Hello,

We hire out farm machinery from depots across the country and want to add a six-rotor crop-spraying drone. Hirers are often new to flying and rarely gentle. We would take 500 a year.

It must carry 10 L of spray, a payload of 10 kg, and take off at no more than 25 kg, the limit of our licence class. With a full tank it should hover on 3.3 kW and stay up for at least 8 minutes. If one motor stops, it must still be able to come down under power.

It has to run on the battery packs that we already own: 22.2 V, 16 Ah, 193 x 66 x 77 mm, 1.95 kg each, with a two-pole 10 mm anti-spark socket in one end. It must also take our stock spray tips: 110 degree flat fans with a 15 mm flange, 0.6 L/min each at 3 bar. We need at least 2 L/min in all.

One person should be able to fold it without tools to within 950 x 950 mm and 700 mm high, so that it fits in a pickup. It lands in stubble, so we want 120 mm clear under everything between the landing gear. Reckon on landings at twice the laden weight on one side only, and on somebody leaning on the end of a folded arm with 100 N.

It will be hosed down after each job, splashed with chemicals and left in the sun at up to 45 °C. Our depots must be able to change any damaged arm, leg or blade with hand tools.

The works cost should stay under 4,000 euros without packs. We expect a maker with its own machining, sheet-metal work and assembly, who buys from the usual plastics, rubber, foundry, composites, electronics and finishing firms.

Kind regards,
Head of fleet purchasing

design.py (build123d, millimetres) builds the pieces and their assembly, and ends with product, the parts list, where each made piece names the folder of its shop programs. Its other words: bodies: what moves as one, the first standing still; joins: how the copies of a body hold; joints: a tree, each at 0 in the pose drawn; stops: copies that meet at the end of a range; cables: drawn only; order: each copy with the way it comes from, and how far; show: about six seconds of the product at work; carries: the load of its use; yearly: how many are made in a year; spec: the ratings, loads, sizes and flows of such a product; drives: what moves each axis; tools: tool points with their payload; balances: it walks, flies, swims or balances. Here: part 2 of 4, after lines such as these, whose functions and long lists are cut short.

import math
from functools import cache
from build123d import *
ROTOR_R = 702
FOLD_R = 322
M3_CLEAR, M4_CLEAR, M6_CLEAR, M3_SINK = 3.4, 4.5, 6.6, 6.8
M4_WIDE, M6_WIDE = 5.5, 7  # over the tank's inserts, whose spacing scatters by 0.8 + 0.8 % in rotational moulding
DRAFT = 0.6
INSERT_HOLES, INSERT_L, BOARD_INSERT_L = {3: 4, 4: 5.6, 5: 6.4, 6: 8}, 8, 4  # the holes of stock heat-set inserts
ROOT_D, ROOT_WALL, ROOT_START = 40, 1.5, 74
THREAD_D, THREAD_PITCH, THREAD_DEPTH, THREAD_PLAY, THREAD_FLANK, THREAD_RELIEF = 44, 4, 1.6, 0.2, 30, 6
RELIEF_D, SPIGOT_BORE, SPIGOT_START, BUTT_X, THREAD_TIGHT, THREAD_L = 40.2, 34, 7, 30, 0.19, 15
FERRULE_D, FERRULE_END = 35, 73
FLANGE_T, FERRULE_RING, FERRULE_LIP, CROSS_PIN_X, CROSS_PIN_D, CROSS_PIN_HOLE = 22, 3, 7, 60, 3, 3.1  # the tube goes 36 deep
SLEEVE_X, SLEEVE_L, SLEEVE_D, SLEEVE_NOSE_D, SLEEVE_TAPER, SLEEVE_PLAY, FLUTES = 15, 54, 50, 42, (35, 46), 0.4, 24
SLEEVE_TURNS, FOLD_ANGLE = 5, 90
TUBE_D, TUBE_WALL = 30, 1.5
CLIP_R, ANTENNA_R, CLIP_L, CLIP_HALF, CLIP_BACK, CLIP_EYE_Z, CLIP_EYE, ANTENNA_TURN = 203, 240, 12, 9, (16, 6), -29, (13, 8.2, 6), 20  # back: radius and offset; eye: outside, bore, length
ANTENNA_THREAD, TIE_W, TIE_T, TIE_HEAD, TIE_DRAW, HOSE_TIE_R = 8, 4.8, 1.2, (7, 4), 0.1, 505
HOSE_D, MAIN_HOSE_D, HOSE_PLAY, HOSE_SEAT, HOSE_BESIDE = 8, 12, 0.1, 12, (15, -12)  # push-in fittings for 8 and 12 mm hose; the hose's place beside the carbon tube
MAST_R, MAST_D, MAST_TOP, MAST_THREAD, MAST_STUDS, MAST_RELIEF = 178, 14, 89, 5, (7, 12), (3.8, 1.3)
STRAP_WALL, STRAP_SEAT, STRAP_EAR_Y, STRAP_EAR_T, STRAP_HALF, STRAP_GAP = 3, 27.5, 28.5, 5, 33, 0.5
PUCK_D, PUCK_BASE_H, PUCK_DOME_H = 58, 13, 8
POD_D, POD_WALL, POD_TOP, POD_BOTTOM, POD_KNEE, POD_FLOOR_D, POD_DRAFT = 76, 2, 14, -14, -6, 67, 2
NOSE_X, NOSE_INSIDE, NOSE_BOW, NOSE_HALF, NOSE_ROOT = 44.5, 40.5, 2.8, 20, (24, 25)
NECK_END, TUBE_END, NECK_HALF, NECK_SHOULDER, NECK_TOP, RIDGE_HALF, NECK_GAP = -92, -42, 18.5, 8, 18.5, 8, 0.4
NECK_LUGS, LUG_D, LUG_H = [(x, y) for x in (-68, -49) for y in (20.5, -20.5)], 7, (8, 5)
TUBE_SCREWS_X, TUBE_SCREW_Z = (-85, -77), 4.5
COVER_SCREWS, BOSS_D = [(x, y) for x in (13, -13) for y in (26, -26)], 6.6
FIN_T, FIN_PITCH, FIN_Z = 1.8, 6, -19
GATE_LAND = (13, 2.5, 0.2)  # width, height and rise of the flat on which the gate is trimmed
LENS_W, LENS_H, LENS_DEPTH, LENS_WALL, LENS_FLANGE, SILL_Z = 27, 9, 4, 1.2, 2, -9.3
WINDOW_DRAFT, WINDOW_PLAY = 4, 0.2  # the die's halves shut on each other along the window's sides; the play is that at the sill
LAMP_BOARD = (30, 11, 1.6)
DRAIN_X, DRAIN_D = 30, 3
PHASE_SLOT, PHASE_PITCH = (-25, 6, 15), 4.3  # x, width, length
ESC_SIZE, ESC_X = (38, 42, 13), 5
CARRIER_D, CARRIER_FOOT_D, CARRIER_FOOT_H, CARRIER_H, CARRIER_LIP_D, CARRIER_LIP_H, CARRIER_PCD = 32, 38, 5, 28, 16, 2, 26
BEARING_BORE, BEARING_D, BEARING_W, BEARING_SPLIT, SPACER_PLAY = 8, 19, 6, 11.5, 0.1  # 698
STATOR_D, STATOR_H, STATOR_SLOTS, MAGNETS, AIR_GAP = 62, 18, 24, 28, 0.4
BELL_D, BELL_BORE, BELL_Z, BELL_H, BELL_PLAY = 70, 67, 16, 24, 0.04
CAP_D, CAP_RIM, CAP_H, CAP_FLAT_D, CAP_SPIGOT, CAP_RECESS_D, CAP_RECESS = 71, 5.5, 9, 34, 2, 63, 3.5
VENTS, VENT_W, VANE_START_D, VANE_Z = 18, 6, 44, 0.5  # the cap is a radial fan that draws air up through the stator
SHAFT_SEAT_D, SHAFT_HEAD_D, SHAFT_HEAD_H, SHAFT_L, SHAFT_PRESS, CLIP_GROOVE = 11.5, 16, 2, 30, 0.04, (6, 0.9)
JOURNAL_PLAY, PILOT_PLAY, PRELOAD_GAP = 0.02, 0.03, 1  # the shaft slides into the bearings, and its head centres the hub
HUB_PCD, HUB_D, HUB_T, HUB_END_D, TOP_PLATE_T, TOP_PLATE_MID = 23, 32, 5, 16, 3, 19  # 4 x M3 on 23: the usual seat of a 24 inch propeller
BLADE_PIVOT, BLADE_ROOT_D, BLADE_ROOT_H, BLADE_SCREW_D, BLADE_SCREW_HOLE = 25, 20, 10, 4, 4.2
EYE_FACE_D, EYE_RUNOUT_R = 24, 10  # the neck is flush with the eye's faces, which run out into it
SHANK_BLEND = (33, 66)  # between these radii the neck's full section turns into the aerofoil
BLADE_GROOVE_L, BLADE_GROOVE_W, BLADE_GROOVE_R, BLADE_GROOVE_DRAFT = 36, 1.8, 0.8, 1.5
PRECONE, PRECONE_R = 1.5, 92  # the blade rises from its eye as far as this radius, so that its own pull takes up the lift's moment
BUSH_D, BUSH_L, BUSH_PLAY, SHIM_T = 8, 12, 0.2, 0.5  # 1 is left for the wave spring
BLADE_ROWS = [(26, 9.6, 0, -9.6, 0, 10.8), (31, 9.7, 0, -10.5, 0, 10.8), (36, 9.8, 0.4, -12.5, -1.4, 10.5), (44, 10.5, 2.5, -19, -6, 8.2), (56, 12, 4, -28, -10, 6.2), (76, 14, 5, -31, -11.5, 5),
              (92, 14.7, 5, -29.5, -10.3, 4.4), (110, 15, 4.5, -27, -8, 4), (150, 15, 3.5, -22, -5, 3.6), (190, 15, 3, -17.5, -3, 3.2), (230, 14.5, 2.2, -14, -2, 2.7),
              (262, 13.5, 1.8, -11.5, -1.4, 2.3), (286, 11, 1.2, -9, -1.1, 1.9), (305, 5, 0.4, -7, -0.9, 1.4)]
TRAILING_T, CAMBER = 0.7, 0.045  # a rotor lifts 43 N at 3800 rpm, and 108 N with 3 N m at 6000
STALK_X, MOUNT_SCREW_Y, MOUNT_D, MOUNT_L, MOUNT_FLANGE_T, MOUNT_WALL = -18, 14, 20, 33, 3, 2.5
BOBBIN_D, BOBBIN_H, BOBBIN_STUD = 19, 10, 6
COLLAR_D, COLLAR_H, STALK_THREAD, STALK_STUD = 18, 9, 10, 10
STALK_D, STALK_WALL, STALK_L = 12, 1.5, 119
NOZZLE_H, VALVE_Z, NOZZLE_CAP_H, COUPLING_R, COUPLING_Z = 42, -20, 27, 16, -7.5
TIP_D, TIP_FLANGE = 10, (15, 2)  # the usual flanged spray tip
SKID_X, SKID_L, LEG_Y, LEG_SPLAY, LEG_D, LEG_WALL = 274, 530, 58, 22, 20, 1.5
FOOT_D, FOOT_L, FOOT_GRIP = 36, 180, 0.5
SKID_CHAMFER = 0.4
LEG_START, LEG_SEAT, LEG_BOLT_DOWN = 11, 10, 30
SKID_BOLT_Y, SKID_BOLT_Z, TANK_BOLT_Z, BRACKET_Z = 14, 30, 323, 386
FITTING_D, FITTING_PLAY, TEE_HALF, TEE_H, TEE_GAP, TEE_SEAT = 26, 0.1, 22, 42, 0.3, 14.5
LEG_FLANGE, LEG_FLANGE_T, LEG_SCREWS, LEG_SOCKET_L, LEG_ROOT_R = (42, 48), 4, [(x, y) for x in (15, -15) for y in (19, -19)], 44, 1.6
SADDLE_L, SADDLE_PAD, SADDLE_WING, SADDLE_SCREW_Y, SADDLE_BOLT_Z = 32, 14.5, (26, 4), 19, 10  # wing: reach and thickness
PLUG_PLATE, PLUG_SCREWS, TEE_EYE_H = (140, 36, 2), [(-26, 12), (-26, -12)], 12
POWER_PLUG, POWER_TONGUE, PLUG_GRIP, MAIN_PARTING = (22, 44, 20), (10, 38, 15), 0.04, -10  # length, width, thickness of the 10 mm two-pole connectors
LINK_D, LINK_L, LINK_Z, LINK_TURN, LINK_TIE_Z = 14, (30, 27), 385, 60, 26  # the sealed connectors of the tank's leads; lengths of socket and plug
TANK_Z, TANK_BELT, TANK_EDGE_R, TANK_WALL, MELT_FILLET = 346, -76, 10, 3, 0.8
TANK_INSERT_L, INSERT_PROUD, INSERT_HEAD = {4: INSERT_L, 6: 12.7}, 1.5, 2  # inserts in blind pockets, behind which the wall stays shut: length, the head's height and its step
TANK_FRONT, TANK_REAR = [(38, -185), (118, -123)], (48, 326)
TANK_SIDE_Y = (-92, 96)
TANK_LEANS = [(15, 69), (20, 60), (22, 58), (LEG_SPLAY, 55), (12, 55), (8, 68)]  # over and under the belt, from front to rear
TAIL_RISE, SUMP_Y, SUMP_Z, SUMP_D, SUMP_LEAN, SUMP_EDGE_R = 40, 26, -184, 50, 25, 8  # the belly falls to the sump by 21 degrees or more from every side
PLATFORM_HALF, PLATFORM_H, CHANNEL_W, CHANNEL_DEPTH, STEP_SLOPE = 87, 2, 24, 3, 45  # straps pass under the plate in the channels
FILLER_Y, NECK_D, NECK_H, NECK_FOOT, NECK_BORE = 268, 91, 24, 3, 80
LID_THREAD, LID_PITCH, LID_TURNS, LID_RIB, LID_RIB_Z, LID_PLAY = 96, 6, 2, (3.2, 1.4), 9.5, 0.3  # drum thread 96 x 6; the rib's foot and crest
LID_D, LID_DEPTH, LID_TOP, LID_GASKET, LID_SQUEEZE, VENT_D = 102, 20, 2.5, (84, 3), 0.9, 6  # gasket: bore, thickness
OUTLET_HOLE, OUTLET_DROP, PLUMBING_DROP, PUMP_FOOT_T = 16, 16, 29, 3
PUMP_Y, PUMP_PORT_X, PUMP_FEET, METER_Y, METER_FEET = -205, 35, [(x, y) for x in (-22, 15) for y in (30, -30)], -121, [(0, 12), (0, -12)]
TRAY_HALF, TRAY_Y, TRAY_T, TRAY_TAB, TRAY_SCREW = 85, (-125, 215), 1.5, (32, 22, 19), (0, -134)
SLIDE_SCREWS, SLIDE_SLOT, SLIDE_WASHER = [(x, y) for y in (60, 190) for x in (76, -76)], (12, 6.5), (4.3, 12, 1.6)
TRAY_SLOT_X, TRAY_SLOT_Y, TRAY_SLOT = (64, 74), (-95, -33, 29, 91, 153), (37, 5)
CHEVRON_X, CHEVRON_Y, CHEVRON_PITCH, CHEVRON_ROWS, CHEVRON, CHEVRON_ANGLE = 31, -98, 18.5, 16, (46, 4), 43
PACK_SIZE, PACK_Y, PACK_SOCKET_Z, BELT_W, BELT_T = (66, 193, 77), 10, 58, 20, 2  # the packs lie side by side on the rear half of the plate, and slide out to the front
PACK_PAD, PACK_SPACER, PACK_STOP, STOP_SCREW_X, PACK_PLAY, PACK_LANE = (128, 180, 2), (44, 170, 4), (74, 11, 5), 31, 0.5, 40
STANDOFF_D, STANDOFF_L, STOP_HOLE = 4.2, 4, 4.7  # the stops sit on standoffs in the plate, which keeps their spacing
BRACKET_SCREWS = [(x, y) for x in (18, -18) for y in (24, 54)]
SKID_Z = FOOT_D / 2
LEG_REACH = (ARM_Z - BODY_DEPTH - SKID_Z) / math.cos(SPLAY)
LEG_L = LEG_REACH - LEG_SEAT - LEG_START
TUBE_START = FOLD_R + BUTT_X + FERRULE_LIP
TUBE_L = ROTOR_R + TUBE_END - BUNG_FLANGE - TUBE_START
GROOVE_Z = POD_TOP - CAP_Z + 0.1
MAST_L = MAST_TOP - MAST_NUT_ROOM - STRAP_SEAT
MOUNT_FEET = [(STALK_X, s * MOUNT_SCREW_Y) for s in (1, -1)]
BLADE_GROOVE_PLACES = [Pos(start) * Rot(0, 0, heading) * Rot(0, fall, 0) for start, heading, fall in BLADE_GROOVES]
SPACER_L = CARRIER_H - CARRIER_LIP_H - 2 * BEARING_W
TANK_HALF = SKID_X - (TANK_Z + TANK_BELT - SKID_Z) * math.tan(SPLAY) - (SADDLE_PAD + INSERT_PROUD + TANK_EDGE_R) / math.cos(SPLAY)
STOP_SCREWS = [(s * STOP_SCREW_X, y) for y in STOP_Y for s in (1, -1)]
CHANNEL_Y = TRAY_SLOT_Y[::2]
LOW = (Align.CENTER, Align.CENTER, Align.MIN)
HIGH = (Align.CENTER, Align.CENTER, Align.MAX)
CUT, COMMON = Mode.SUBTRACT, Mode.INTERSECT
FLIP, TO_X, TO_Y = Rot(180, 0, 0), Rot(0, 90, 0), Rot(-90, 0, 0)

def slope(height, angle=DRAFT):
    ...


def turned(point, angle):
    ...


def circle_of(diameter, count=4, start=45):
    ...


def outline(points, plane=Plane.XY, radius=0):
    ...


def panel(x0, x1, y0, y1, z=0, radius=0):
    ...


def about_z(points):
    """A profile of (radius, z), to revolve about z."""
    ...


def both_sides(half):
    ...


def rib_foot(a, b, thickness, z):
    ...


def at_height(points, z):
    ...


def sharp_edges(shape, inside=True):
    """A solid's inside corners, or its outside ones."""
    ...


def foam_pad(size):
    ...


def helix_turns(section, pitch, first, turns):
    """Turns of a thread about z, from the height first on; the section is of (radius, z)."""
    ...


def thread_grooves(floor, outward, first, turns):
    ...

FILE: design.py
def make_lock_sleeve(machined=True):  # the thread is cut, not moulded on an unscrewing core
    outer, nose, bore, seat = SLEEVE_D / 2, SLEEVE_NOSE_D / 2, (FERRULE_D + SLEEVE_PLAY) / 2, BUTT_X + FLANGE_T - SLEEVE_X
    crest, relief, shoulder = THREAD_D / 2 - THREAD_DEPTH, THREAD_D / 2 + 0.1, bore + slope(SLEEVE_L - seat)
    threaded = [(crest, seat - 0.3), (crest, THREAD_L + THREAD_RELIEF), (relief, THREAD_L + THREAD_RELIEF), (relief, THREAD_L), (crest, THREAD_L), (crest, 1), (crest + 1, 0)]
    with BuildPart() as part:
        revolve(about_z([(outer - 1, 0), (outer, 1), (outer - slope(SLEEVE_TAPER[0]), SLEEVE_TAPER[0]), (nose + 0.3, SLEEVE_TAPER[1]), (nose, SLEEVE_L - 1.5), (nose - 1.5, SLEEVE_L),
                         (bore, SLEEVE_L), (shoulder, seat + RELIEF_D / 2 - shoulder), *(threaded if machined else [(crest - 0.4, seat + 0.1), (crest - 0.02, 0)])]), Axis.Z)
        for groove in thread_grooves(THREAD_D / 2, -1, THREAD_TIGHT - THREAD_PITCH / 2, SLEEVE_TURNS * machined):
            add(groove, mode=CUT)
        with Locations((0, 0, 4)):
            with PolarLocations(outer + 0.7, FLUTES):
                Cone(1.5, 2.1, SLEEVE_TAPER[1] - 4, align=LOW, mode=CUT)
    return part.part


def tube_screws():
    """Four seats on the pod's neck, z outward."""
    return [Pos(x, s * (NECK_HALF - slope(TUBE_SCREW_Z, POD_DRAFT)), TUBE_SCREW_Z) * Rot(-s * (90 - POD_DRAFT), 0, 0) for s in (1, -1) for x in TUBE_SCREWS_X]


def make_carbon_tube():
    with BuildPart() as part:
        with BuildSketch(Plane.YZ):
            Circle(TUBE_D / 2)
            Circle(TUBE_D / 2 - TUBE_WALL, mode=CUT)
        extrude(amount=TUBE_L)
        with Locations((FOLD_R + CROSS_PIN_X - TUBE_START, 0, 0)):
            Cylinder(CROSS_PIN_HOLE / 2, 40, rotation=(90, 0, 0), mode=CUT)
        with Locations(*[Pos(ROTOR_R - TUBE_START, 0, 0) * seat for seat in tube_screws()]):
            Cylinder(1.6, 9, align=HIGH, mode=CUT)
    return part.part


def make_root_clip():
    """A saddle with an eye for a hose or an antenna; a cable tie goes over its tail."""
    (eye, bore, length), (back, offset_x) = CLIP_EYE, CLIP_BACK
    with BuildPart() as part:
        with BuildSketch():
            with Locations((offset_x, 0)):
                Circle(back)
            Circle(ROOT_D / 2, mode=CUT)
            Rectangle(2 * ROOT_D, 2 * CLIP_HALF, mode=COMMON)
        extrude(amount=CLIP_L, taper=DRAFT)
        extrude(panel(ROOT_D / 2 + 0.5, -CLIP_EYE_Z, -3.5, 3.5), length, taper=1)
        with Locations((-CLIP_EYE_Z, 0)):
            Cone(eye / 2 + slope(length, 1), eye / 2, length, align=LOW)
            Cone(bore / 2 + slope(length), bore / 2, length, align=LOW, mode=CUT)
    return part.part


def cable_tie(tube, held, offset_x):
    """Round a tube and what lies beside it along x; the head stands at the side."""
    def loop(grow):
        a, b, angle = tube - TIE_DRAW + grow, held - TIE_DRAW + grow, math.degrees(math.acos((tube - held) / offset_x))
        near, far = ([Vector(*turned((r, 0), s * angle)) + Vector(x, 0) for s in (1, -1)] for r, x in ((a, 0), (b, offset_x)))
        return Face(Wire([Edge.make_three_point_arc(near[0], (-a, 0), near[1]), Edge.make_line(near[1], far[1]),
                          Edge.make_three_point_arc(far[1], (offset_x + b, 0), far[0]), Edge.make_line(far[0], near[0])]))

    with BuildPart() as part:
        extrude(loop(TIE_T), TIE_W / 2, both=True)
        with Locations(Rot(0, 0, 75) * Pos(tube + TIE_HEAD[1] / 2, 0, 0)):
            Box(TIE_HEAD[1], TIE_HEAD[0], TIE_W + 1)
        extrude(loop(0), TIE_W, both=True, mode=CUT)
    return part.part


def make_clip_tie():
    return cable_tie(ROOT_D / 2, *CLIP_BACK)


def make_hose_tie():
    return cable_tie(TUBE_D / 2, HOSE_D / 2 + TIE_DRAW, math.hypot(*HOSE_BESIDE))


def make_link_tie():
    return cable_tie(LEG_D / 2, LINK_D / 2, (LEG_D + LINK_D) / 2)


def make_rod_antenna():
    """The threaded stem runs along x; the rod hangs from its hinge."""
    stem, shoulder = ANTENNA_THREAD / 2, CLIP_EYE[2]
    with BuildPart() as part:
        revolve(outline([(-10, 0), (-10, 2.5), (-5.5, 2.5), (-5.5, stem), (shoulder, stem), (shoulder, 5.2), (22, 4.8), (23, 3.8), (23, 0)]), Axis.X)
        with Locations(Pos(17.5, 0, 0) * Rot(0, -6, 0)):
            Cone(4, 4.6, 24, align=HIGH)
            Cone(2.6, 3.6, 118, align=HIGH)
        fillet(part.edges().sort_by(Axis.Z)[0], 2)
    return part.part


def make_mast_clamp():
    with BuildPart() as part:
        with BuildSketch() as side:
            Circle(ROOT_D / 2 + STRAP_WALL)
            Rectangle(2 * STRAP_HALF, 2 * (STRAP_GAP + STRAP_EAR_T))
            Rectangle(MAST_D + 2, 2 * STRAP_SEAT)
            fillet([v for v in side.vertices() if abs(math.hypot(v.X, v.Y) - ROOT_D / 2 - STRAP_WALL) < 0.01 and v.Y > 1], 3.5)
            Circle(ROOT_D / 2, mode=CUT)
            with Locations((0, STRAP_GAP)):
                Rectangle(80, 40, align=(Align.CENTER, Align.MIN), mode=COMMON)
        extrude(amount=MAST_D / 2, both=True)
        with Locations((STRAP_EAR_Y, 0), (-STRAP_EAR_Y, 0)):
            Cylinder(M3_CLEAR / 2, 20, rotation=(90, 0, 0), mode=CUT)
        Cylinder(MAST_THREAD / 2, 60, rotation=(90, 0, 0), mode=CUT)
    return part.part


def make_mast():
    stud, relief = MAST_THREAD / 2, MAST_RELIEF[0] / 2
    lower, upper = ([(MAST_D / 2, 0), (relief, 0), (relief, MAST_RELIEF[1]), (stud, MAST_RELIEF[1]), (stud, length - 0.5), (stud - 0.5, length), (0, length)] for length in MAST_STUDS)
    with BuildPart() as part:
        revolve(about_z([(r, -z) for r, z in lower[::-1]] + [(r, MAST_L + z) for r, z in upper]), Axis.Z)
    return part.part


def make_compass_base():
    with BuildPart() as part:
        revolve(about_z([(0, 0), (17, 0), (24, 3), (25, 6), (23.5, 6.5), (23.5, 8), (26, 8.5), (26.5, PUCK_BASE_H), (0, PUCK_BASE_H)]), Axis.Z)
        Cylinder(MAST_THREAD / 2, 10, align=LOW, mode=CUT)
    return part.part


def make_compass_dome():
    with BuildPart() as part:
        with BuildSketch(Plane.XZ):
            with BuildLine():
                Polyline((0, PUCK_DOME_H), (0, 0), (PUCK_D / 2 - 1, 0), (PUCK_D / 2, 1.5), (PUCK_D / 2, 3.5), (PUCK_D / 2 - 2.5, 5.5))
                RadiusArc((PUCK_D / 2 - 2.5, 5.5), (0, PUCK_DOME_H), -145)
            make_face()
        revolve(axis=Axis.Z)
    return part.part


# ================================================================ Pods
def pod_drum(wall, profile):
    """The round base with its lamp nose, which is bowed outside and flat inside; the profile is of (radius, z), from the joint face on."""
    depth, (x, y) = profile[-1][1], NOSE_ROOT
    corner = (NOSE_INSIDE, NOSE_HALF - wall) if wall else (NOSE_X - NOSE_BOW, NOSE_HALF)
    with BuildPart() as drum:
        revolve(about_z([(0, 0), *[(r - wall, z) for r, z in profile], (0, depth)]), Axis.Z)
        with BuildSketch() as nose:
            with BuildLine():
                Polyline(corner, (x, y - wall), (x, wall - y), (corner[0], -corner[1]))
                Line((corner[0], -corner[1]), corner) if wall else ThreePointArc((corner[0], -corner[1]), (NOSE_X, 0), corner)
            make_face()
            fillet([v for v in nose.vertices() if v.X > x + 1], 1.2 if wall else 4)
        extrude(amount=abs(depth), dir=(0, 0, math.copysign(1, depth)), taper=POD_DRAFT)
    return drum.part


def gate_land():
    return panel(-GATE_LAND[0] / 2, GATE_LAND[0] / 2, POD_D / 2 - 2, POD_D / 2 + GATE_LAND[2])


def tube_seat():
    return outline([(NECK_END - 1, 0), (NECK_END - 1, TUBE_D / 2), (TUBE_END, TUBE_D / 2), (TUBE_END + 0.3, TUBE_D / 2 - 2), (-36, TUBE_D / 2 - 2), (-30, 10.5), (-29, 0)])


@cache
def housing_hollow():
    radius, roof, (x, width, length) = POD_D / 2, POD_TOP - POD_WALL, PHASE_SLOT
    with BuildPart() as hollow:
        add(pod_drum(POD_WALL, [(radius, 0), (radius - 0.6, roof - 1), (radius - 1.6, roof)]))
        revolve(tube_seat(), Axis.X)
        extrude(outline([(TUBE_END + 0.3, TUBE_D / 2 - 2), (TUBE_END + 0.5, roof), (-30, roof), (-30, TUBE_D / 2 - 2)], Plane.XZ), RIDGE_HALF, both=True, mode=CUT)  # the roof runs on to the tube's stop
        with Locations((0, 0, POD_TOP)):
            Cone(CARRIER_LIP_D / 2 + 0.15, CARRIER_LIP_D / 2, POD_WALL, align=HIGH)
        extrude(panel(x - width / 2, x + width / 2, -length / 2, length / 2, roof, 2), POD_WALL, taper=3)
    return hollow.part


def make_pod_housing(machined=True):
    radius = POD_D / 2
    neck = [(NECK_HALF, 0), (NECK_HALF - slope(NECK_SHOULDER, POD_DRAFT), NECK_SHOULDER), (RIDGE_HALF + 2, NECK_TOP - 3), (RIDGE_HALF, NECK_TOP)]
    with BuildPart() as part:
        extrude(outline(both_sides(neck), Plane.YZ.offset(NECK_END)), -NECK_END - 28)
        extrude(outline([(NECK_END, 0), (NECK_END + 1, NECK_TOP + 1), (-40, NECK_TOP + 1), (-36.5, POD_TOP - 0.5), (-28, POD_TOP - 0.5), (-28, 0)], Plane.XZ), 30, both=True, mode=COMMON)
        add(pod_drum(0, [(radius, 0), (radius - slope(12, POD_DRAFT), POD_TOP - 2), (radius - 2, POD_TOP)]))
        extrude(gate_land(), GATE_LAND[1], taper=1)
        with Locations(*NECK_LUGS):
            Cone(LUG_D / 2 + slope(LUG_H[0], POD_DRAFT), LUG_D / 2, LUG_H[0] - 0.5, align=LOW)
        add(housing_hollow(), mode=CUT)
        with Locations(*COVER_SCREWS):
            Cone(BOSS_D / 2 - 0.4, BOSS_D / 2, POD_TOP - 1, align=LOW)
        if machined:
            with Locations(*COVER_SCREWS):
                Cylinder(1.5, 9, align=LOW, mode=CUT)
            with Locations(*NECK_LUGS):
                Cylinder(1.5, 20, mode=CUT)
            with Locations(*tube_screws()):
                Cylinder(1.5, 8, align=HIGH, mode=CUT)
            with Locations(*circle_of(CARRIER_PCD)):
                Hole(M3_CLEAR / 2)
    return part.part


@cache
def cover_hollow():
    """The room inside, the lamp's window, and the gap that lets the neck close on the tube."""
    radius, window = POD_D / 2, LENS_W / 2 + WINDOW_PLAY - slope(SILL_Z, WINDOW_DRAFT)
    with BuildPart() as hollow:
        add(pod_drum(POD_WALL, [(radius, 0), (radius + slope(POD_KNEE, 3), POD_KNEE + 0.8), (POD_FLOOR_D / 2 + 1, POD_BOTTOM + POD_WALL)]))
        revolve(tube_seat(), Axis.X)
        extrude(panel(NOSE_INSIDE - 2, NOSE_X + 2, -window, window), SILL_Z, taper=WINDOW_DRAFT)
        extrude(panel(NECK_END - 1, TUBE_END, -30, 30), -NECK_GAP)
    return hollow.part


def make_pod_cover(machined=True):
    radius, floor, pipe = POD_D / 2, POD_BOTTOM + POD_WALL, TUBE_D / 2 + POD_WALL
    fins = [(NECK_END + 3 + k * FIN_PITCH, 10, -8) for k in range(9)] + [(k * FIN_PITCH - 6, 20, POD_BOTTOM + 1) for k in range(6)]
    with BuildPart() as part:
        revolve(outline([(NECK_END, 0), (NECK_END, TUBE_D / 2), (NECK_END + 1, pipe), (-34, pipe), (-29, -POD_BOTTOM - 1), (-28, 0)]), Axis.X)
        Box(200, 60, 30, align=HIGH, mode=COMMON)
        add(pod_drum(0, [(radius, 0), (radius + slope(POD_KNEE, POD_DRAFT), POD_KNEE), (POD_FLOOR_D / 2, POD_BOTTOM)]))
        extrude(gate_land(), -GATE_LAND[1], taper=1)
        with Locations(*NECK_LUGS):
            Cone(LUG_D / 2, LUG_D / 2 + slope(LUG_H[1], POD_DRAFT), LUG_H[1], align=HIGH)
        for x, half, z in fins:
            thick = FIN_T / 2 + slope(z - FIN_Z, 3)
            extrude(panel(x - thick, x + thick, -half + max(x - 24, 0) / 2, half - max(x - 24, 0) / 2, z), FIN_Z - z, taper=3)
        extrude(rib_foot(*MOUNT_FEET, 3, POD_BOTTOM + 1), FIN_Z - POD_BOTTOM - 1, taper=3)
        add(cover_hollow(), mode=CUT)
        with Locations(*COVER_SCREWS):
            Cone(BOSS_D / 2 + 0.7, BOSS_D / 2 + 0.2, -POD_BOTTOM - 1, align=HIGH)
        with Locations(*at_height(MOUNT_FEET, FIN_Z)):
            Cone(BOSS_D / 2, BOSS_D / 2 + 0.3, POD_BOTTOM + 1 - FIN_Z, align=LOW)
        with Locations(*at_height(MOUNT_FEET, floor - 1)):
            Cone(BOSS_D / 2 - 0.2, BOSS_D / 2 - 0.5, 4, align=LOW)
        if machined:
            with Locations(*at_height(MOUNT_FEET, FIN_Z)):
                Cylinder(1.5, 8, align=LOW, mode=CUT)
            with Locations(*COVER_SCREWS, *NECK_LUGS):
                Cylinder(M3_CLEAR / 2, 40, mode=CUT)
            with Locations((DRAIN_X, 0)):
                Hole(DRAIN_D / 2)
    return part.part


def make_phase_seal():
    x, width, length = PHASE_SLOT
    with BuildPart() as part:
        extrude(panel(x - width / 2, x + width / 2, -length / 2, length / 2, POD_TOP - POD_WALL, 2), POD_WALL, taper=3)
        with Locations((x, 0, POD_TOP)):
            with GridLocations(0, PHASE_PITCH, 1, 3):
                Hole(2)
    return part.part


def make_lamp_lens():
    with BuildPart() as part:
        extrude(panel(-LENS_W / 2, LENS_W / 2, -LENS_H / 2, LENS_H / 2, 0, 1), LENS_DEPTH, taper=POD_DRAFT)
        extrude(panel(-LENS_W / 2 - LENS_FLANGE, LENS_W / 2 + LENS_FLANGE, -LENS_H / 2 - 1, LENS_H / 2 + 1), -LENS_WALL)
        extrude(panel(LENS_WALL - LENS_W / 2, LENS_W / 2 - LENS_WALL, LENS_WALL - LENS_H / 2, LENS_H / 2 - LENS_WALL, -LENS_WALL, 0.8), LENS_DEPTH, taper=POD_DRAFT, mode=CUT)
        fillet(sharp_edges(part.part).group_by(Axis.Z)[-1], LENS_WALL / 2)
    return part.part


def make_lamp_board():
    with BuildPart() as part:
        Box(*LAMP_BOARD, align=LOW)
    return part.part


def make_speed_controller():
    with BuildPart() as part:
        with BuildSketch():
            RectangleRounded(*ESC_SIZE[:2], 4)
        extrude(amount=ESC_SIZE[2] - 6)
        with Locations((6, 0, ESC_SIZE[2] - 4)):
            with GridLocations(10, 20, 2, 2):
                Cylinder(4, 17, rotation=(90, 0, 0))
    return part.part


def make_stator_carrier():
    seat, lip = BEARING_D / 2, CARRIER_H - CARRIER_LIP_H
    with BuildPart() as part:
        revolve(about_z([(seat + 0.4, 0), (CARRIER_FOOT_D / 2, 0), (CARRIER_FOOT_D / 2, CARRIER_FOOT_H), (CARRIER_D / 2, CARRIER_FOOT_H), (CARRIER_D / 2, CARRIER_FOOT_H + STATOR_H),
                         (CARRIER_D / 2 - 4, CARRIER_H), (CARRIER_LIP_D / 2, CARRIER_H), (CARRIER_LIP_D / 2, lip), (seat, lip), (seat, 0.4)]), Axis.Z)
        with Locations(*circle_of(CARRIER_PCD)):
            Cylinder(1.5, 9, align=LOW, mode=CUT)
    return part.part


def ring(bore, outside, height):
    with BuildPart() as part:
        with BuildSketch():
            Circle(outside / 2)
            Circle(bore / 2, mode=CUT)
        extrude(amount=height)
    return part.part


def make_bearing_spacer():
    return ring(CARRIER_LIP_D, BEARING_D - SPACER_PLAY, SPACER_L)


def make_bearing_inner():
    return ring(BEARING_BORE, BEARING_SPLIT, BEARING_W)


def make_bearing_outer():
    return ring(BEARING_SPLIT + 0.5, BEARING_D, BEARING_W)


def make_stator_core():
    with BuildPart() as part:
        with BuildSketch():
            Circle(STATOR_D / 2)
            Circle(STATOR_D / 2 - 1.2, mode=CUT)
            with PolarLocations(STATOR_D / 2, STATOR_SLOTS, 180 / STATOR_SLOTS):
                Rectangle(4, 1.6, mode=CUT)
            Circle(20)
            with PolarLocations(25, STATOR_SLOTS):
                Rectangle(10.6, 2.6)
            Circle(CARRIER_D / 2 + 0.02, mode=CUT)
        extrude(amount=STATOR_H)
    return part.part


def make_stator_winding():
    with BuildPart() as coil:
        with BuildSketch(Plane.YZ.offset(20.6)):
            with Locations((0, STATOR_H / 2)):
                Rectangle(5, STATOR_H + 5)
                Rectangle(2.6, STATOR_H, mode=CUT)
        extrude(amount=8.8)
    with BuildPart() as part:
        add(ring(39.4, 42, 2).moved(Pos(0, 0, -2.2)))
        with PolarLocations(0, STATOR_SLOTS):
            add(coil.part)
    return part.part


def make_magnet_ring():
    with BuildPart() as part:
        with BuildSketch(Plane.XY.offset(POD_TOP + CARRIER_FOOT_H - BELL_Z)):
            with PolarLocations(STATOR_D / 2 + AIR_GAP + 1.2, MAGNETS):
                Rectangle(2.4, 5.6)
        extrude(amount=STATOR_H)
        add(ring(BELL_BORE, BELL_D, BELL_H))
    return part.part


def make_rotor_cap():
    rim, spigot, bore = CAP_D / 2, (BELL_BORE - BELL_PLAY) / 2, SHAFT_SEAT_D / 2
    with BuildPart() as part:
        revolve(about_z([(bore, CAP_RECESS), (VANE_START_D / 2, CAP_RECESS), (VANE_START_D / 2, VANE_Z), (CAP_RECESS_D / 2, VANE_Z), (CAP_RECESS_D / 2, -CAP_SPIGOT), (spigot - 0.4, -CAP_SPIGOT),
                         (spigot, 0.4 - CAP_SPIGOT), (spigot, 0), (rim, 0), (rim, CAP_RIM - 1), (rim - 1, CAP_RIM), (CAP_FLAT_D / 2, CAP_H), (bore, CAP_H)]), Axis.Z)
        with Locations((0, 0, CAP_RECESS)):
            with PolarLocations(rim - 7, VENTS):
                Box(18, VENT_W, CAP_RECESS + CAP_SPIGOT, align=HIGH, mode=CUT)
        with Locations(*circle_of(HUB_PCD)):
            Hole(1.5)
    return part.part


def make_motor_shaft():
    journal, seat, head, groove = (BEARING_BORE - JOURNAL_PLAY) / 2, (SHAFT_SEAT_D + SHAFT_PRESS) / 2, (SHAFT_HEAD_D - PILOT_PLAY) / 2, CLIP_GROOVE[0] / 2
    with BuildPart() as part:
        revolve(about_z([(0, -SHAFT_L), (journal - 0.5, -SHAFT_L), (journal, 0.5 - SHAFT_L), (journal, GROOVE_Z - CLIP_GROOVE[1]), (groove, GROOVE_Z - CLIP_GROOVE[1]), (groove, GROOVE_Z),
                         (journal, GROOVE_Z), (journal, PRELOAD_GAP), (seat - 0.4, PRELOAD_GAP), (seat, PRELOAD_GAP + 0.4), (seat, CAP_H), (head, CAP_H), (head, CAP_H + SHAFT_HEAD_H), (0, CAP_H + SHAFT_HEAD_H)]), Axis.Z)
    return part.part


def make_bearing_spring():
    return ring(BEARING_BORE + 0.2, BEARING_SPLIT - 0.3, PRELOAD_GAP)


def make_shaft_clip():
    with BuildPart() as part:
        add(ring(CLIP_GROOVE[0], 12, 0.7))
        with Locations((5, 0, 0)):
            Box(10, 5.2, 2, mode=CUT)
    return part.part


def hub_plate(middle, thickness):
    with BuildPart() as part:
        with BuildSketch() as plan:
            SlotCenterToCenter(2 * BLADE_PIVOT, HUB_END_D)
            Circle(middle / 2)
            fillet([v for v in plan.vertices() if abs(v.X) < middle / 2 and abs(v.Y) > 1], 12)
        extrude(amount=thickness)
    return part.part


def make_hub_plate():
    with BuildPart() as part:
        add(hub_plate(HUB_D, HUB_T))
        Hole(SHAFT_HEAD_D / 2)
        with Locations(*circle_of(HUB_PCD)):
            Hole(M3_CLEAR / 2)
        with GridLocations(2 * BLADE_PIVOT, 0, 2, 1):
            Hole(BLADE_SCREW_D / 2)
    return part.part


def make_hub_top_plate():
    with BuildPart() as part:
        add(hub_plate(TOP_PLATE_MID, TOP_PLATE_T))
        with GridLocations(2 * BLADE_PIVOT, 0, 2, 1):
            Hole(BLADE_SCREW_HOLE / 2)
    return part.part


def make_blade_bush():
    return ring(BLADE_SCREW_HOLE, BUSH_D, BUSH_L)


def make_blade_washer():
    return ring(BUSH_D + 0.2, HUB_END_D, SHIM_T)


def make_blade_spring():
    return ring(BUSH_D + 0.4, HUB_END_D, BUSH_L - BLADE_ROOT_H - 2 * SHIM_T)


def fullness(r):
    """1 where the blade's section is a rounded bar, 0 where it is an aerofoil."""
    start, end = SHANK_BLEND
    return min(max((end - r) / (end - start), 0), 1) ** 2

def camber_point(row, t):
    """On a blade's mean line, t of the chord behind the leading edge."""
    r, lead_y, lead_z, trail_y, trail_z, _ = row
    arch = 4 * CAMBER * (1 - fullness(r)) * (lead_y - trail_y) * t * (1 - t)
    return Vector(r - BLADE_PIVOT, lead_y + t * (trail_y - lead_y), lead_z + t * (trail_z - lead_z) + arch + slope(min(r, PRECONE_R) - BLADE_PIVOT, PRECONE))


def aerofoil(row):
    steps, full = [0, 0.015, 0.06, 0.14, 0.25, 0.4, 0.56, 0.72, 0.85, 0.93, 0.98, 1], fullness(row[0])
    wing = [1.3 * (row[5] - TRAILING_T / 3) * math.sqrt(t) * (1 - t) for t in steps]
    bar = [(row[5] - TRAILING_T / 2) / 2 * (1 - (2 * t - 1) ** 4) ** 0.25 for t in steps]
    half = [(1 - full) * w + full * b + TRAILING_T / 2 * t for t, w, b in zip(steps, wing, bar)]
    upper, lower = ([camber_point(row, t) + Vector(0, 0, s * h) for t, h in zip(steps, half)] for s in (1, -1))
    points = upper[::-1] + lower[1:]
    return Face(Wire([Edge.make_spline(points, parameters=list(range(len(points)))), Edge.make_line(lower[-1], upper[-1])]))


@cache
def make_blade_ccw():
    root, half, reach = BLADE_ROOT_D / 2, BLADE_ROOT_H / 2, EYE_FACE_D / 2 + EYE_RUNOUT_R
    with BuildPart() as groove:
        with BuildSketch():
            SlotCenterPoint((BLADE_GROOVE_L / 2, 0), (0, 0), BLADE_GROOVE_W)
        extrude(amount=-BLADE_ROOT_H, taper=-BLADE_GROOVE_DRAFT)
        fillet(groove.edges().group_by(Axis.Z)[-1], BLADE_GROOVE_R)
    with BuildPart() as part:
        loft([aerofoil(row) for row in BLADE_ROWS])
        with BuildSketch(Plane.XZ) as facing:
            with Locations((0, half)):
                Rectangle(reach, 2 * EYE_RUNOUT_R, align=Align.MIN)
            fillet(facing.vertices().sort_by_distance((reach, half))[0], EYE_RUNOUT_R)
            mirror(about=Plane.XZ)
        revolve(axis=Axis.Z, mode=CUT)
        revolve(about_z([(0, -half), (root - 0.3, -half), (root, 0), (root - 0.3, half), (0, half)]), Axis.Z)
        Cylinder((BUSH_D + BUSH_PLAY) / 2, BLADE_ROOT_H, mode=CUT)
        with Locations(*BLADE_GROOVE_PLACES):
            add(groove.part, mode=CUT)
    return part.part


def make_blade_cw():
    with BuildPart() as part:
        add(make_blade_ccw())
        mirror(about=Plane.XZ, mode=Mode.REPLACE)
    return part.part


# ================================================================ Nozzle stalks
def make_nozzle_mount():
    outer, bore = MOUNT_D / 2, MOUNT_D / 2 - MOUNT_WALL
    with BuildPart() as part:
        extrude(outline(both_sides([(4, -MOUNT_SCREW_Y - 5), (outer + 2, -4), (outer + 2, 4), (4, MOUNT_SCREW_Y + 5)]), radius=3), -MOUNT_FLANGE_T, taper=1)
        Cone(outer - slope(MOUNT_L), outer, MOUNT_L, align=HIGH)
        Cone(bore - slope(MOUNT_L), bore, MOUNT_L - MOUNT_WALL, align=HIGH, mode=CUT)
        with Locations((0, 0, -MOUNT_L)):
            Cone(5.6, 5.4, INSERT_L, align=LOW)
            Cylinder(INSERT_HOLES[5] / 2, INSERT_L, align=LOW, mode=CUT)
        with GridLocations(0, 2 * MOUNT_SCREW_Y, 1, 2):
            Hole(M3_CLEAR / 2)
    return part.part


def make_bobbin():
    with BuildPart() as part:
        Cylinder(BOBBIN_D / 2, BOBBIN_H, align=HIGH)
        with Locations((0, 0, -BOBBIN_H / 2)):
            Cylinder(2.5, BOBBIN_H + 2 * BOBBIN_STUD)
    return part.part


def make_stalk_collar():
    stud, relief, end = STALK_THREAD / 2, STALK_THREAD / 2 - 0.8, -COLLAR_H - STALK_STUD
    with BuildPart() as part:
        revolve(about_z([(0, 0), (COLLAR_D / 2, 0), (COLLAR_D / 2, 2 - COLLAR_H), (COLLAR_D / 2 - 2, -COLLAR_H), (relief, -COLLAR_H), (relief, -COLLAR_H - 2), (stud, -COLLAR_H - 2),
                         (stud, end + 0.7), (stud - 0.7, end), (0, end)]), Axis.Z)
        Cylinder(2.5, 10, align=HIGH, mode=CUT)
    return part.part


def make_stalk():
    with BuildPart() as part:
        Cylinder(STALK_D / 2, STALK_L, align=HIGH)
        Hole(STALK_D / 2 - STALK_WALL)
        Cylinder(STALK_THREAD / 2, STALK_STUD + 2, align=HIGH, mode=CUT)
        with Locations((0, 0, -STALK_L)):
            Cylinder(STALK_THREAD / 2, STALK_STUD + 2, align=LOW, mode=CUT)
    return part.part


def make_nozzle_body():
    """The anti-drip valve points along x; the hose's socket stands opposite."""
    with BuildPart() as part:
        revolve(about_z([(0, 8), (STALK_THREAD / 2, 8), (STALK_THREAD / 2, 0), (7.5, 0), (7.5, -10), (8.5, -11), (8.5, -29), (7, -31), (7, -NOZZLE_H + 6), (8.5, -NOZZLE_H + 6), (8.5, -NOZZLE_H - 8), (0, -NOZZLE_H - 8)]), Axis.Z)
        with Locations(Pos(0, 0, VALVE_Z) * TO_X):
            add(Solid.revolve(about_z([(0, 0), (8, 0), (8, 9), (13, 10), (14, 12), (14, 23), (12, 25), (7, 26), (7, 35), (6, 36), (0, 36)]), 360, Axis.Z))
            with Locations((0, 0, 17.5)):
                with PolarLocations(14.6, 12):
                    Cylinder(1.4, 14, mode=CUT)
        with Locations((-12, 0, VALVE_Z)):
            Cylinder(4.5, 14, rotation=(0, 90, 0))
        with Locations((-14, 0, VALVE_Z)):
            Cylinder(4.2, 26, align=LOW)
            Cylinder(2.5, 26, align=LOW, mode=CUT)
        with Locations((-14, 0, VALVE_Z + 26)):
            Cylinder(6, HOSE_SEAT + 2, align=HIGH)
            Cylinder(2.5, HOSE_SEAT + 2, align=HIGH, mode=CUT)
            Cylinder((HOSE_D + HOSE_PLAY) / 2, HOSE_SEAT, align=HIGH, mode=CUT)
        with Locations((-7, 0, VALVE_Z)):
            Cylinder(2.5, 14, rotation=(0, 90, 0), mode=CUT)
        with Locations((0, 0, VALVE_Z + 3)):
            Cylinder(3, NOZZLE_H, align=HIGH, mode=CUT)
    return part.part


def make_nozzle_cap():
    """Its round hole lets the tip turn until the bayonet is shut."""
    hole, seat = TIP_D / 2 + 0.1, -8 - TIP_FLANGE[1]
    with BuildPart() as part:
        revolve(about_z([(8.5, 4), (13, 4), (14, 2), (13.5, -13), (9, -17), (8, -19.5), (hole, -19.5), (hole, seat), (8.5, seat)]), Axis.Z)
        for y in (1, -1):
            extrude(outline([(y * 10, 2), (y * 19, 0), (y * 19, -9), (y * 10, -12)], Plane.YZ), 2.5, both=True)
    return part.part


def make_nozzle_tip():
    """The slot, and so the fan, lies along x."""
    flange, seat, end = TIP_FLANGE[0] / 2, -8 - TIP_FLANGE[1], 4 - NOZZLE_CAP_H
    with BuildPart() as part:
        revolve(about_z([(3, -8), (flange, -8), (flange, seat), (TIP_D / 2, seat), (TIP_D / 2, end + 1), (TIP_D / 2 - 1, end), (0.6, end), (0.6, -17), (3, -14)]), Axis.Z)
        with Locations((0, 0, end)):
            Box(2 * TIP_D, 1.6, 4, mode=CUT)
    return part.part


def make_stalk_clip():
    with BuildPart() as part:
        Cylinder(STALK_D / 2 + 1.2, 6)
        with Locations((COUPLING_R / 2, 0, 0)):
            Box(COUPLING_R, 6, 5)
        with Locations((COUPLING_R, 0, 0)):
            Cylinder(7, 6)
            Hole(6)
        Hole(STALK_D / 2)
    return part.part


def make_hose_coupling():
    with BuildPart() as part:
        with Locations((COUPLING_R, 0, -3)):
            Cylinder(6, 16)
            Cylinder(5, 22)
            Hole((HOSE_D + HOSE_PLAY) / 2)
    return part.part


# ================================================================ Landing gear
def make_leg():
    """Where it bends most, at the tank and at the body, it is drilled along the neutral axis."""
    with BuildPart() as part:
        add(ring(LEG_D - 2 * LEG_WALL, LEG_D, LEG_L))
        with Locations(*[(0, 0, z - LEG_START) for z in (SKID_BOLT_Z, BRACKET_Z)]):
            Cylinder(M4_CLEAR / 2, 30, rotation=(0, 90, 0), mode=CUT)
        with Locations(*[(0, 0, z - LEG_START) for z in (TANK_BOLT_Z + SADDLE_BOLT_Z, LEG_REACH - LEG_BOLT_DOWN)]):
            Cylinder(M4_CLEAR / 2, 30, rotation=(90, 0, 0), mode=CUT)
    return part.part


def skid_bolts():
    return [s * LEG_Y + y for s in (1, -1) for y in (SKID_BOLT_Y, -SKID_BOLT_Y)]


def make_skid():
    with BuildPart() as part:
        with BuildSketch(Plane.XZ):
            Circle(LEG_D / 2)
            Circle(LEG_D / 2 - LEG_WALL, mode=CUT)
        extrude(amount=SKID_L / 2, both=True)
        chamfer(part.edges().filter_by(GeomType.CIRCLE), SKID_CHAMFER)
        with Locations(*[(0, y) for y in skid_bolts()]):
            Cylinder(M4_CLEAR / 2, 30, rotation=(0, 90, 0), mode=CUT)
    return part.part


def make_foot_sleeve():
    return ring(LEG_D - FOOT_GRIP, FOOT_D, FOOT_L)


TEE_BOLTS = [(SKID_BOLT_Y, 0), (-SKID_BOLT_Y, 0), (0, SKID_BOLT_Z)]


def make_skid_clamp():
    outer, bore = FITTING_D / 2, LEG_D / 2
    with BuildPart() as part:
        revolve(outline([(0, -TEE_HALF), (bore, -TEE_HALF), (outer, 1 - TEE_HALF), (outer, TEE_HALF - 1), (bore, TEE_HALF), (0, TEE_HALF)]), Axis.Y)
        revolve(about_z([(0, 0), (outer - 0.2, 0), (outer - 0.2, TEE_H - 1), (bore, TEE_H), (0, TEE_H)]), Axis.Z)
        with Locations(*[Pos(0, y, z) * TO_X for y, z in TEE_BOLTS]):
            Cone(4.8, 4.3, TEE_SEAT, align=LOW)
            Cylinder(M4_CLEAR / 2, 40, mode=CUT)
        Cylinder(bore, 60, rotation=(90, 0, 0), mode=CUT)
        with Locations((0, 0, LEG_START - 0.5)):
            Cylinder(bore, 60, align=LOW, mode=CUT)
        Cylinder(bore - LEG_WALL, 60, align=LOW, mode=CUT)
        split(bisect_by=Plane.YZ.offset(TEE_GAP), keep=Keep.TOP)
    return part.part


def make_leg_socket(machined=True):  # under the body
    level, bore, depth = Rot(0, LEG_SPLAY, 0), (LEG_D + FITTING_PLAY) / 2, LEG_SOCKET_L - LEG_SEAT
    with BuildPart() as flange:
        extrude(panel(-LEG_FLANGE[0] / 2 - 1, LEG_FLANGE[0] / 2, -LEG_FLANGE[1] / 2 - 0.3, LEG_FLANGE[1] / 2 + 0.3, 15, 4), -32, taper=1)
        with Locations(level):
            Box(80, 80, LEG_FLANGE_T, align=HIGH, mode=COMMON)
    with BuildPart() as part:
        with Locations((0, 0, -LEG_SOCKET_L)):
            Cone(FITTING_D / 2, FITTING_D / 2 + slope(LEG_SOCKET_L + 8), LEG_SOCKET_L + 8, align=LOW)
        split(bisect_by=Plane(level), keep=Keep.BOTTOM)
        add(flange.part)
        fillet(sharp_edges(part.part), LEG_ROOT_R)
        revolve(about_z([(0, -LEG_SOCKET_L), (bore + slope(depth), -LEG_SOCKET_L), (bore, -LEG_SEAT), (bore - 1.2, -LEG_SEAT), (bore - 0.8, 10), (0, 10)]), Axis.Z, mode=CUT)
        if machined:
            with Locations(*[level * Pos(x, y) for x, y in LEG_SCREWS]):
                Cylinder(M4_CLEAR / 2, 12, mode=CUT)
            with Locations((0, 0, -LEG_BOLT_DOWN)):
                Cylinder(M4_CLEAR / 2, 40, rotation=(90, 0, 0), mode=CUT)
    return part.part


def make_tank_saddle(machined=True):
    half, bore, outer, face = SADDLE_L / 2, (LEG_D + FITTING_PLAY) / 2, FITTING_D / 2, SADDLE_WING[1] - SADDLE_PAD
    wing = [(-SADDLE_PAD, SADDLE_WING[0]), (face, SADDLE_WING[0]), (face, bore - 0.5), (face + 3, bore - 1)]
    with BuildPart() as part:
        revolve(about_z([(0, -half), (outer - slope(half, 1), -half), (outer, 0), (outer - slope(half, 1), half), (0, half)]), Axis.Z)
        extrude(outline(wing + [(x, -y) for x, y in wing[::-1]]), half, both=True, taper=DRAFT)
        revolve(about_z([(0, -half), (bore + slope(half), -half), (bore, 0), (bore + slope(half), half), (0, half)]), Axis.Z, mode=CUT)
        if machined:
            with Locations((0, 0, SADDLE_BOLT_Z)):
                Cylinder(M4_CLEAR / 2, 40, rotation=(90, 0, 0), mode=CUT)
            with GridLocations(0, 2 * SADDLE_SCREW_Y, 1, 2):
                Cylinder(M6_WIDE / 2, 40, rotation=(0, 90, 0), mode=CUT)
    return part.part


def make_plug_bracket():
    with BuildPart() as part:
        with BuildSketch():
            RectangleRounded(*PLUG_PLATE[:2], 8)
            with GridLocations(2 * LEG_Y, 0, 2, 1):
                Circle(M4_CLEAR / 2, mode=CUT)
            with Locations(*PLUG_SCREWS):
                Circle(M3_CLEAR / 2, mode=CUT)
        extrude(amount=PLUG_PLATE[2])
    return part.part


def make_main_socket():
    length, width, thickness = POWER_PLUG
    with BuildPart() as part:
        with Locations((MAIN_PARTING, 0, -thickness / 2)):
            Box(length + POWER_TONGUE[0], width, thickness, align=(Align.MAX, Align.CENTER, Align.CENTER))
            Box(*POWER_TONGUE, align=(Align.MAX, Align.CENTER, Align.CENTER), mode=CUT)
        with Locations(*PLUG_SCREWS):
            Cylinder(1.5, 6, align=HIGH, mode=CUT)
    return part.part


def power_plug():
    """Its tongue points along -x."""
    depth, width, thickness = POWER_TONGUE
    with BuildPart() as part:
        Box(*POWER_PLUG, align=(Align.MIN, Align.CENTER, Align.CENTER))
        chamfer(part.edges().filter_by(Axis.X), 2)
        Box(depth, width + PLUG_GRIP, thickness + PLUG_GRIP, align=(Align.MAX, Align.CENTER, Align.CENTER))
    return part.part


def make_main_plug():
    return power_plug()


def make_link_socket():
    with BuildPart() as part:
        Cylinder(LINK_D / 2, LINK_L[0], align=LOW)
        chamfer(part.edges().sort_by(Axis.Z)[-1], 1)
        Cylinder(LINK_D / 2 - 2, 8, align=LOW, mode=CUT)
    return part.part


def make_link_plug():
    with BuildPart() as part:
        Cylinder(LINK_D / 2, LINK_L[1], align=HIGH)
        chamfer(part.edges().sort_by(Axis.Z)[0], 2)
        Cylinder((LINK_D + PLUG_GRIP) / 2 - 2, 8, align=LOW)
    return part.part


def make_hose_tee():
    """Push-in tee with a fixing eye; the run lies along x, the branch along +y."""
    with BuildPart() as part:
        with Locations((0, 12, 7)):
            Cylinder(6.8, 40, rotation=(0, 90, 0))
            Cylinder(6.5, 20, rotation=(-90, 0, 0), align=LOW)
        Cylinder(5.5, TEE_EYE_H, align=LOW)
        with Locations((0, 5, 7)):
            Box(8, 6, 8)
        with Locations((0, 12, 7)):
            Cylinder(4.1, 40, rotation=(0, 90, 0), mode=CUT)
            Cylinder(4, 20, rotation=(-90, 0, 0), align=LOW, mode=CUT)
        Hole(M4_CLEAR / 2)
    return part.part


# ================================================================ Tank and what it carries
def leg_place(right, rear):
    return Rot(0, 0, 0 if right else 180) * Pos(SKID_X, LEG_Y if rear == right else -LEG_Y, SKID_Z) * Rot(0, -LEG_SPLAY, 0)


LEGS = [leg_place(right, rear) for right in (True, False) for rear in (False, True)]
TANK = Pos(0, 0, TANK_Z)
FRONT = Pos(0, TANK_FRONT[0][1], TANK_BELT) * Rot(90 - TANK_LEANS[0][0], 0, 0) * Pos(0, 0, TANK_EDGE_R)
BELLY = Pos(0, TANK_REAR[1], TANK_BELT + TAIL_RISE) * Rot(90 - TANK_LEANS[-1][1], 0, 0) * Pos(0, 0, -TANK_EDGE_R)
PUMP_SCREWS = [(x - PUMP_PORT_X, PUMP_Y + y) for x, y in PUMP_FEET] + [(y, METER_Y + x) for x, y in METER_FEET]
SADDLE_SEATS = [leg * Pos(-SADDLE_PAD, s * SADDLE_SCREW_Y, TANK_BOLT_Z) * TO_X for leg in LEGS for s in (1, -1)]


def tank_inserts():
    """The mouths of the M4 and the M6 pockets, z outward: under the plate, on the front, on the belly; on the flanks."""
    small = [Pos(*p, PLATFORM_H) for p in [TRAY_SCREW, *SLIDE_SCREWS]] + [FRONT * Pos(*p) for p in BRACKET_SCREWS] + [BELLY * Pos(*p) * FLIP for p in PUMP_SCREWS]
    return {4: small, 6: [TANK.inverse() * seat * Pos(0, 0, -INSERT_PROUD) for seat in SADDLE_SEATS]}


def tank_hull(wall):
    plan = both_sides([*TANK_FRONT, *[(TANK_HALF, y) for y in TANK_SIDE_Y], TANK_REAR])
    with BuildPart() as hull:
        extrude(panel(-200, 200, -250, 350, PLATFORM_H - TANK_EDGE_R), SUMP_Z)
        for a, b, (over, under) in zip(plan[-1:] + plan, plan, TANK_LEANS + TANK_LEANS[-2:0:-1]):
            along = (Vector(*b) - Vector(*a)).normalized()
            for lean, rise in ((over, 0), (-under, TAIL_RISE * (a == TANK_REAR))):
                split(bisect_by=Plane((*a, TANK_BELT + rise), z_dir=(along.Y, -along.X, slope(1, lean))), keep=Keep.BOTTOM)
        offset(amount=TANK_EDGE_R - wall, kind=Kind.ARC)
    return hull.part


def lid_rib(play=0):
    """The section of the neck's thread; with play, that of the cap's groove."""
    root, crest, (foot, tip) = NECK_D / 2 - 0.5, LID_THREAD / 2 + play, LID_RIB
    return [(root, -foot / 2 - play), (crest, -tip / 2 - play), (crest, tip / 2 + play), (root, foot / 2 + play)]


def insert_pocket(size, wall):
    """With a wall, the boss that it raises inside."""
    radius, depth = INSERT_HOLES[size] / 2 + wall, TANK_INSERT_L[size] + 1 + wall
    foot = [(radius, -wall - MELT_FILLET), (radius + MELT_FILLET + 1, 1 - wall)] if wall else [(radius, 1)]
    with BuildPart() as pocket:
        revolve(about_z([(0, -depth), (radius, -depth), *foot, (0, foot[-1][1])]), Axis.Z)
        if wall:
            fillet(pocket.edges().sort_by(Axis.Z)[0], wall)
    return pocket.part


@cache
def tank_skin(wall=0):
    """The tank as a solid; with a wall, the room inside it."""
    mitre, rise, neck = slope(wall, STEP_SLOPE / 2), 10, NECK_D / 2 - wall
    run, foot = rise / slope(1, STEP_SLOPE), SUMP_D / 2 - slope(wall, 45 - SUMP_LEAN / 2)
    edge, half, floor = PLATFORM_HALF + PLATFORM_H / slope(1, STEP_SLOPE) - mitre, CHANNEL_W / 2 + mitre, -CHANNEL_DEPTH - wall
    with BuildPart() as sump:
        with Locations((0, SUMP_Y, SUMP_Z + wall)):
            Cone(foot, foot + slope(50, SUMP_LEAN), 50, align=LOW)
        fillet(sump.edges().sort_by(Axis.Z)[0], SUMP_EDGE_R - wall)
    with BuildPart() as filler:
        shoulder, top, corner = PLATFORM_H + NECK_FOOT - mitre, NECK_H - wall, MELT_FILLET if wall else 0.3
        revolve(about_z([(0, -12), (neck, -12), (neck + NECK_FOOT + 1, shoulder - NECK_FOOT - 1), (neck, shoulder), (neck, top - corner), (neck - corner, top), (0, top)]), Axis.Z)
        for turn in helix_turns(lid_rib(), LID_PITCH, LID_RIB_Z, 0 if wall else LID_TURNS):
            add(turn)
    pockets = [seat * insert_pocket(size, wall) for size, seats in tank_inserts().items() for seat in seats]
    with BuildPart() as skin:
        add(tank_hull(wall))
        for s in (1, -1):
            extrude(outline([(s * edge, -wall), (s * 200, -wall), (s * 200, rise - wall), (s * (edge - run), rise - wall)], Plane.XZ), 400, both=True, mode=CUT)
        for y in CHANNEL_Y:
            extrude(outline([(y - half, floor), (y + half, floor), (y + half + run, floor + rise), (y - half - run, floor + rise)], Plane.YZ), 200, both=True, mode=CUT)
        add(sump.part)
        add(filler.part.moved(Pos(0, FILLER_Y)))
        add(pockets, mode=CUT)
    return skin.part


def make_tank():
    with BuildPart() as part:
        add(tank_skin())
        add(tank_skin(TANK_WALL), mode=CUT)
        with Locations((0, FILLER_Y, NECK_H)):
            Cylinder(NECK_BORE / 2, 10, mode=CUT)
        with Locations((0, SUMP_Y, SUMP_Z)):
            Cylinder(OUTLET_HOLE / 2, 10, mode=CUT)
    return part.part


def make_tank_cap():
    outer, bore = LID_D / 2, NECK_D / 2 + LID_PLAY
    first = LID_RIB_Z - NECK_H - LID_GASKET[1] + LID_SQUEEZE - LID_PITCH + LID_PITCH / 12
    with BuildPart() as part:
        revolve(about_z([(VENT_D / 2, 0), (bore, 0), (bore, -LID_DEPTH), (outer, -LID_DEPTH), (outer - 0.3, LID_TOP - 1.5), (outer - 1.8, LID_TOP), (VENT_D / 2, LID_TOP)]), Axis.Z)
        with Locations((0, 0, -LID_DEPTH)):
            with PolarLocations(outer - 0.2, 16):
                Cone(1.8, 1.3, LID_DEPTH, align=LOW)
        for turn in helix_turns(lid_rib(LID_PLAY), LID_PITCH, first, LID_TURNS + 1):
            add(turn.moved(Pos(0, 0, LID_PLAY) * Rot(0, 0, 30)), mode=CUT)
    return part.part


def make_cap_gasket():
    return ring(LID_GASKET[0], NECK_D + 2 * LID_PLAY, LID_GASKET[1])


def make_cap_vent():
    stem = VENT_D / 2
    with BuildPart() as part:
        revolve(about_z([(1, -LID_TOP - 2.5), (stem - 0.5, -LID_TOP - 2.5), (stem + 0.6, -LID_TOP), (stem, -LID_TOP), (stem, 0), (7, 0), (7, 2), (5, 4), (1, 4)]), Axis.Z)
    return part.part


def make_strainer():
    rim = NECK_BORE / 2 + 1.7
    with BuildPart() as part:
        revolve(about_z([(0, -45), (32, -45), (rim - 2.2, 0), (rim, 0), (rim, 1), (rim - 3.2, 1), (31, -44), (0, -44)]), Axis.Z)
        with Locations((0, 0, -45)):
            with GridLocations(6, 0, 7, 1):
                Box(1, 44, 4, mode=CUT)
    return part.part


def push_in_socket():
    """The mouth is at z = 0; a collet and a seal inside take the 12 mm hose."""
    with BuildPart() as part:
        Cylinder(MAIN_HOSE_D / 2 + 2.5, HOSE_SEAT + 2, align=HIGH)
        Cylinder((MAIN_HOSE_D + HOSE_PLAY) / 2, HOSE_SEAT, align=HIGH, mode=CUT)
        Hole(4)
    return part.part


def make_tank_outlet():  # flush with the sump's floor, and the tank drains through it
    socket = push_in_socket()
    with BuildPart() as part:
        revolve(about_z([(0, TANK_WALL), (OUTLET_HOLE / 2, TANK_WALL), (OUTLET_HOLE / 2, 0), (12, 0), (12, -5), (8, -6), (8, -OUTLET_DROP - 8), (0, -OUTLET_DROP - 8)]), Axis.Z)
        with Locations((0, 0, -OUTLET_DROP)):
            Cylinder(6, 10, rotation=(-90, 0, 0), align=LOW)
            Cylinder(4, 10, rotation=(-90, 0, 0), align=LOW, mode=CUT)
        add(socket.moved(Pos(0, 12 + HOSE_SEAT, -OUTLET_DROP) * TO_Y))
        with Locations((0, 0, -OUTLET_DROP - 5)):
            Cylinder(4.5, 50, align=LOW, mode=CUT)
    return part.part


def make_pump():  # ordered with foot holes for M5, like the meter, and held by M4 screws on washers
    axis, socket = INSERT_PROUD - PLUMBING_DROP, push_in_socket()
    with BuildPart() as part:
        extrude(panel(-30, 23, -37, 37, 0, 6), -PUMP_FOOT_T)
        with Locations((-26, 0, axis)):
            Cylinder(22, 72, rotation=(0, 90, 0))
        with Locations((-4, 0, -6)):
            Box(50, 26, 8)
        extrude(outline([(-24, axis - 24), (24, axis - 24), (24, axis + 24), (-24, axis + 24)], Plane.YZ.offset(10), 9), 44)
        with Locations((PUMP_PORT_X, 0, axis)):
            Cylinder(4, 48, rotation=(90, 0, 0), mode=CUT)
        for s in (1, -1):
            add(socket.moved(Pos(PUMP_PORT_X, s * (26 + HOSE_SEAT), axis) * Rot(-s * 90, 0, 0)))
        with Locations(*PUMP_FEET):
            Hole(M4_WIDE / 2)
    return part.part


def make_flow_meter():
    axis, socket = INSERT_PROUD - PLUMBING_DROP, push_in_socket()
    with BuildPart() as part:
        extrude(panel(-7, 7, -18, 18, 0, 4), -PUMP_FOOT_T)
        Box(12, 12, 16, align=HIGH)
        with Locations((0, 0, axis)):
            Cylinder(15, 14, rotation=(90, 0, 0))
        with Locations(Pos(16, 0, axis) * TO_X):
            Cylinder(MAIN_HOSE_D / 2, 46, align=HIGH)
            Cylinder(4, 46, align=HIGH, mode=CUT)
        add(socket.moved(Pos(18 + HOSE_SEAT, 0, axis) * TO_X))
        with Locations(*METER_FEET):
            Cylinder(M4_WIDE / 2, 8, mode=CUT)
    return part.part


def make_reducing_tee():
    with BuildPart() as part:
        Cylinder(9, 24, rotation=(0, 90, 0), align=HIGH)
        with Locations((-20, 0, 0)):
            Cylinder(7, 44, rotation=(90, 0, 0))
            Cylinder(4.1, 44, rotation=(90, 0, 0), mode=CUT)
        Cylinder(6, 10, rotation=(0, 90, 0), align=HIGH, mode=CUT)
        Cylinder(3.9, 20, rotation=(0, 90, 0), align=HIGH, mode=CUT)
    return part.part


def strap_slots():
    return [(s * x, y) for s in (1, -1) for x in TRAY_SLOT_X for y in TRAY_SLOT_Y]


def chevrons(side):
    return [(side * CHEVRON_X, CHEVRON_Y + k * CHEVRON_PITCH) for k in range(CHEVRON_ROWS)]


def make_battery_plate():
    front, rear = TRAY_Y
    with BuildPart() as part:
        with BuildSketch():
            add(outline(both_sides([(TRAY_TAB[1], front - TRAY_TAB[2]), (TRAY_TAB[0], front), (TRAY_HALF, front), (TRAY_HALF, rear)]), radius=5))
            with Locations(*strap_slots()):
                SlotOverall(*TRAY_SLOT, rotation=90, mode=CUT)
            for s in (1, -1):
                with Locations(*chevrons(s)):
                    SlotOverall(*CHEVRON, rotation=s * CHEVRON_ANGLE, mode=CUT)
            with Locations(TRAY_SCREW):
                Circle(M4_CLEAR / 2, mode=CUT)
            with Locations(*SLIDE_SCREWS):
                SlotOverall(*SLIDE_SLOT, rotation=90, mode=CUT)
            with Locations(*STOP_SCREWS):
                Circle(STANDOFF_D / 2, mode=CUT)
        extrude(amount=TRAY_T)
    return part.part


def make_battery_pad():
    return foam_pad(PACK_PAD)


def make_pack_spacer():
    return foam_pad(PACK_SPACER)


def make_pack_stop():  # the packs slide over it, so its screws are sunk
    with BuildPart() as part:
        with BuildSketch():
            RectangleRounded(*PACK_STOP[:2], 3)
        extrude(amount=PACK_STOP[2])
        with Locations((0, 0, PACK_STOP[2])):
            with GridLocations(2 * STOP_SCREW_X, 0, 2, 1):
                CounterSinkHole(STOP_HOLE / 2, M3_SINK / 2, counter_sink_angle=90)
    return part.part


def make_battery():
    depth, width, thickness = POWER_TONGUE
    with BuildPart() as part:
        Box(*PACK_SIZE, align=LOW)
        fillet(part.edges().filter_by(Axis.Y), 4)
        with Locations((0, (PACK_SIZE[1] - depth) / 2, PACK_SOCKET_Z)):
            Box(width, depth, thickness, mode=CUT)
    return part.part
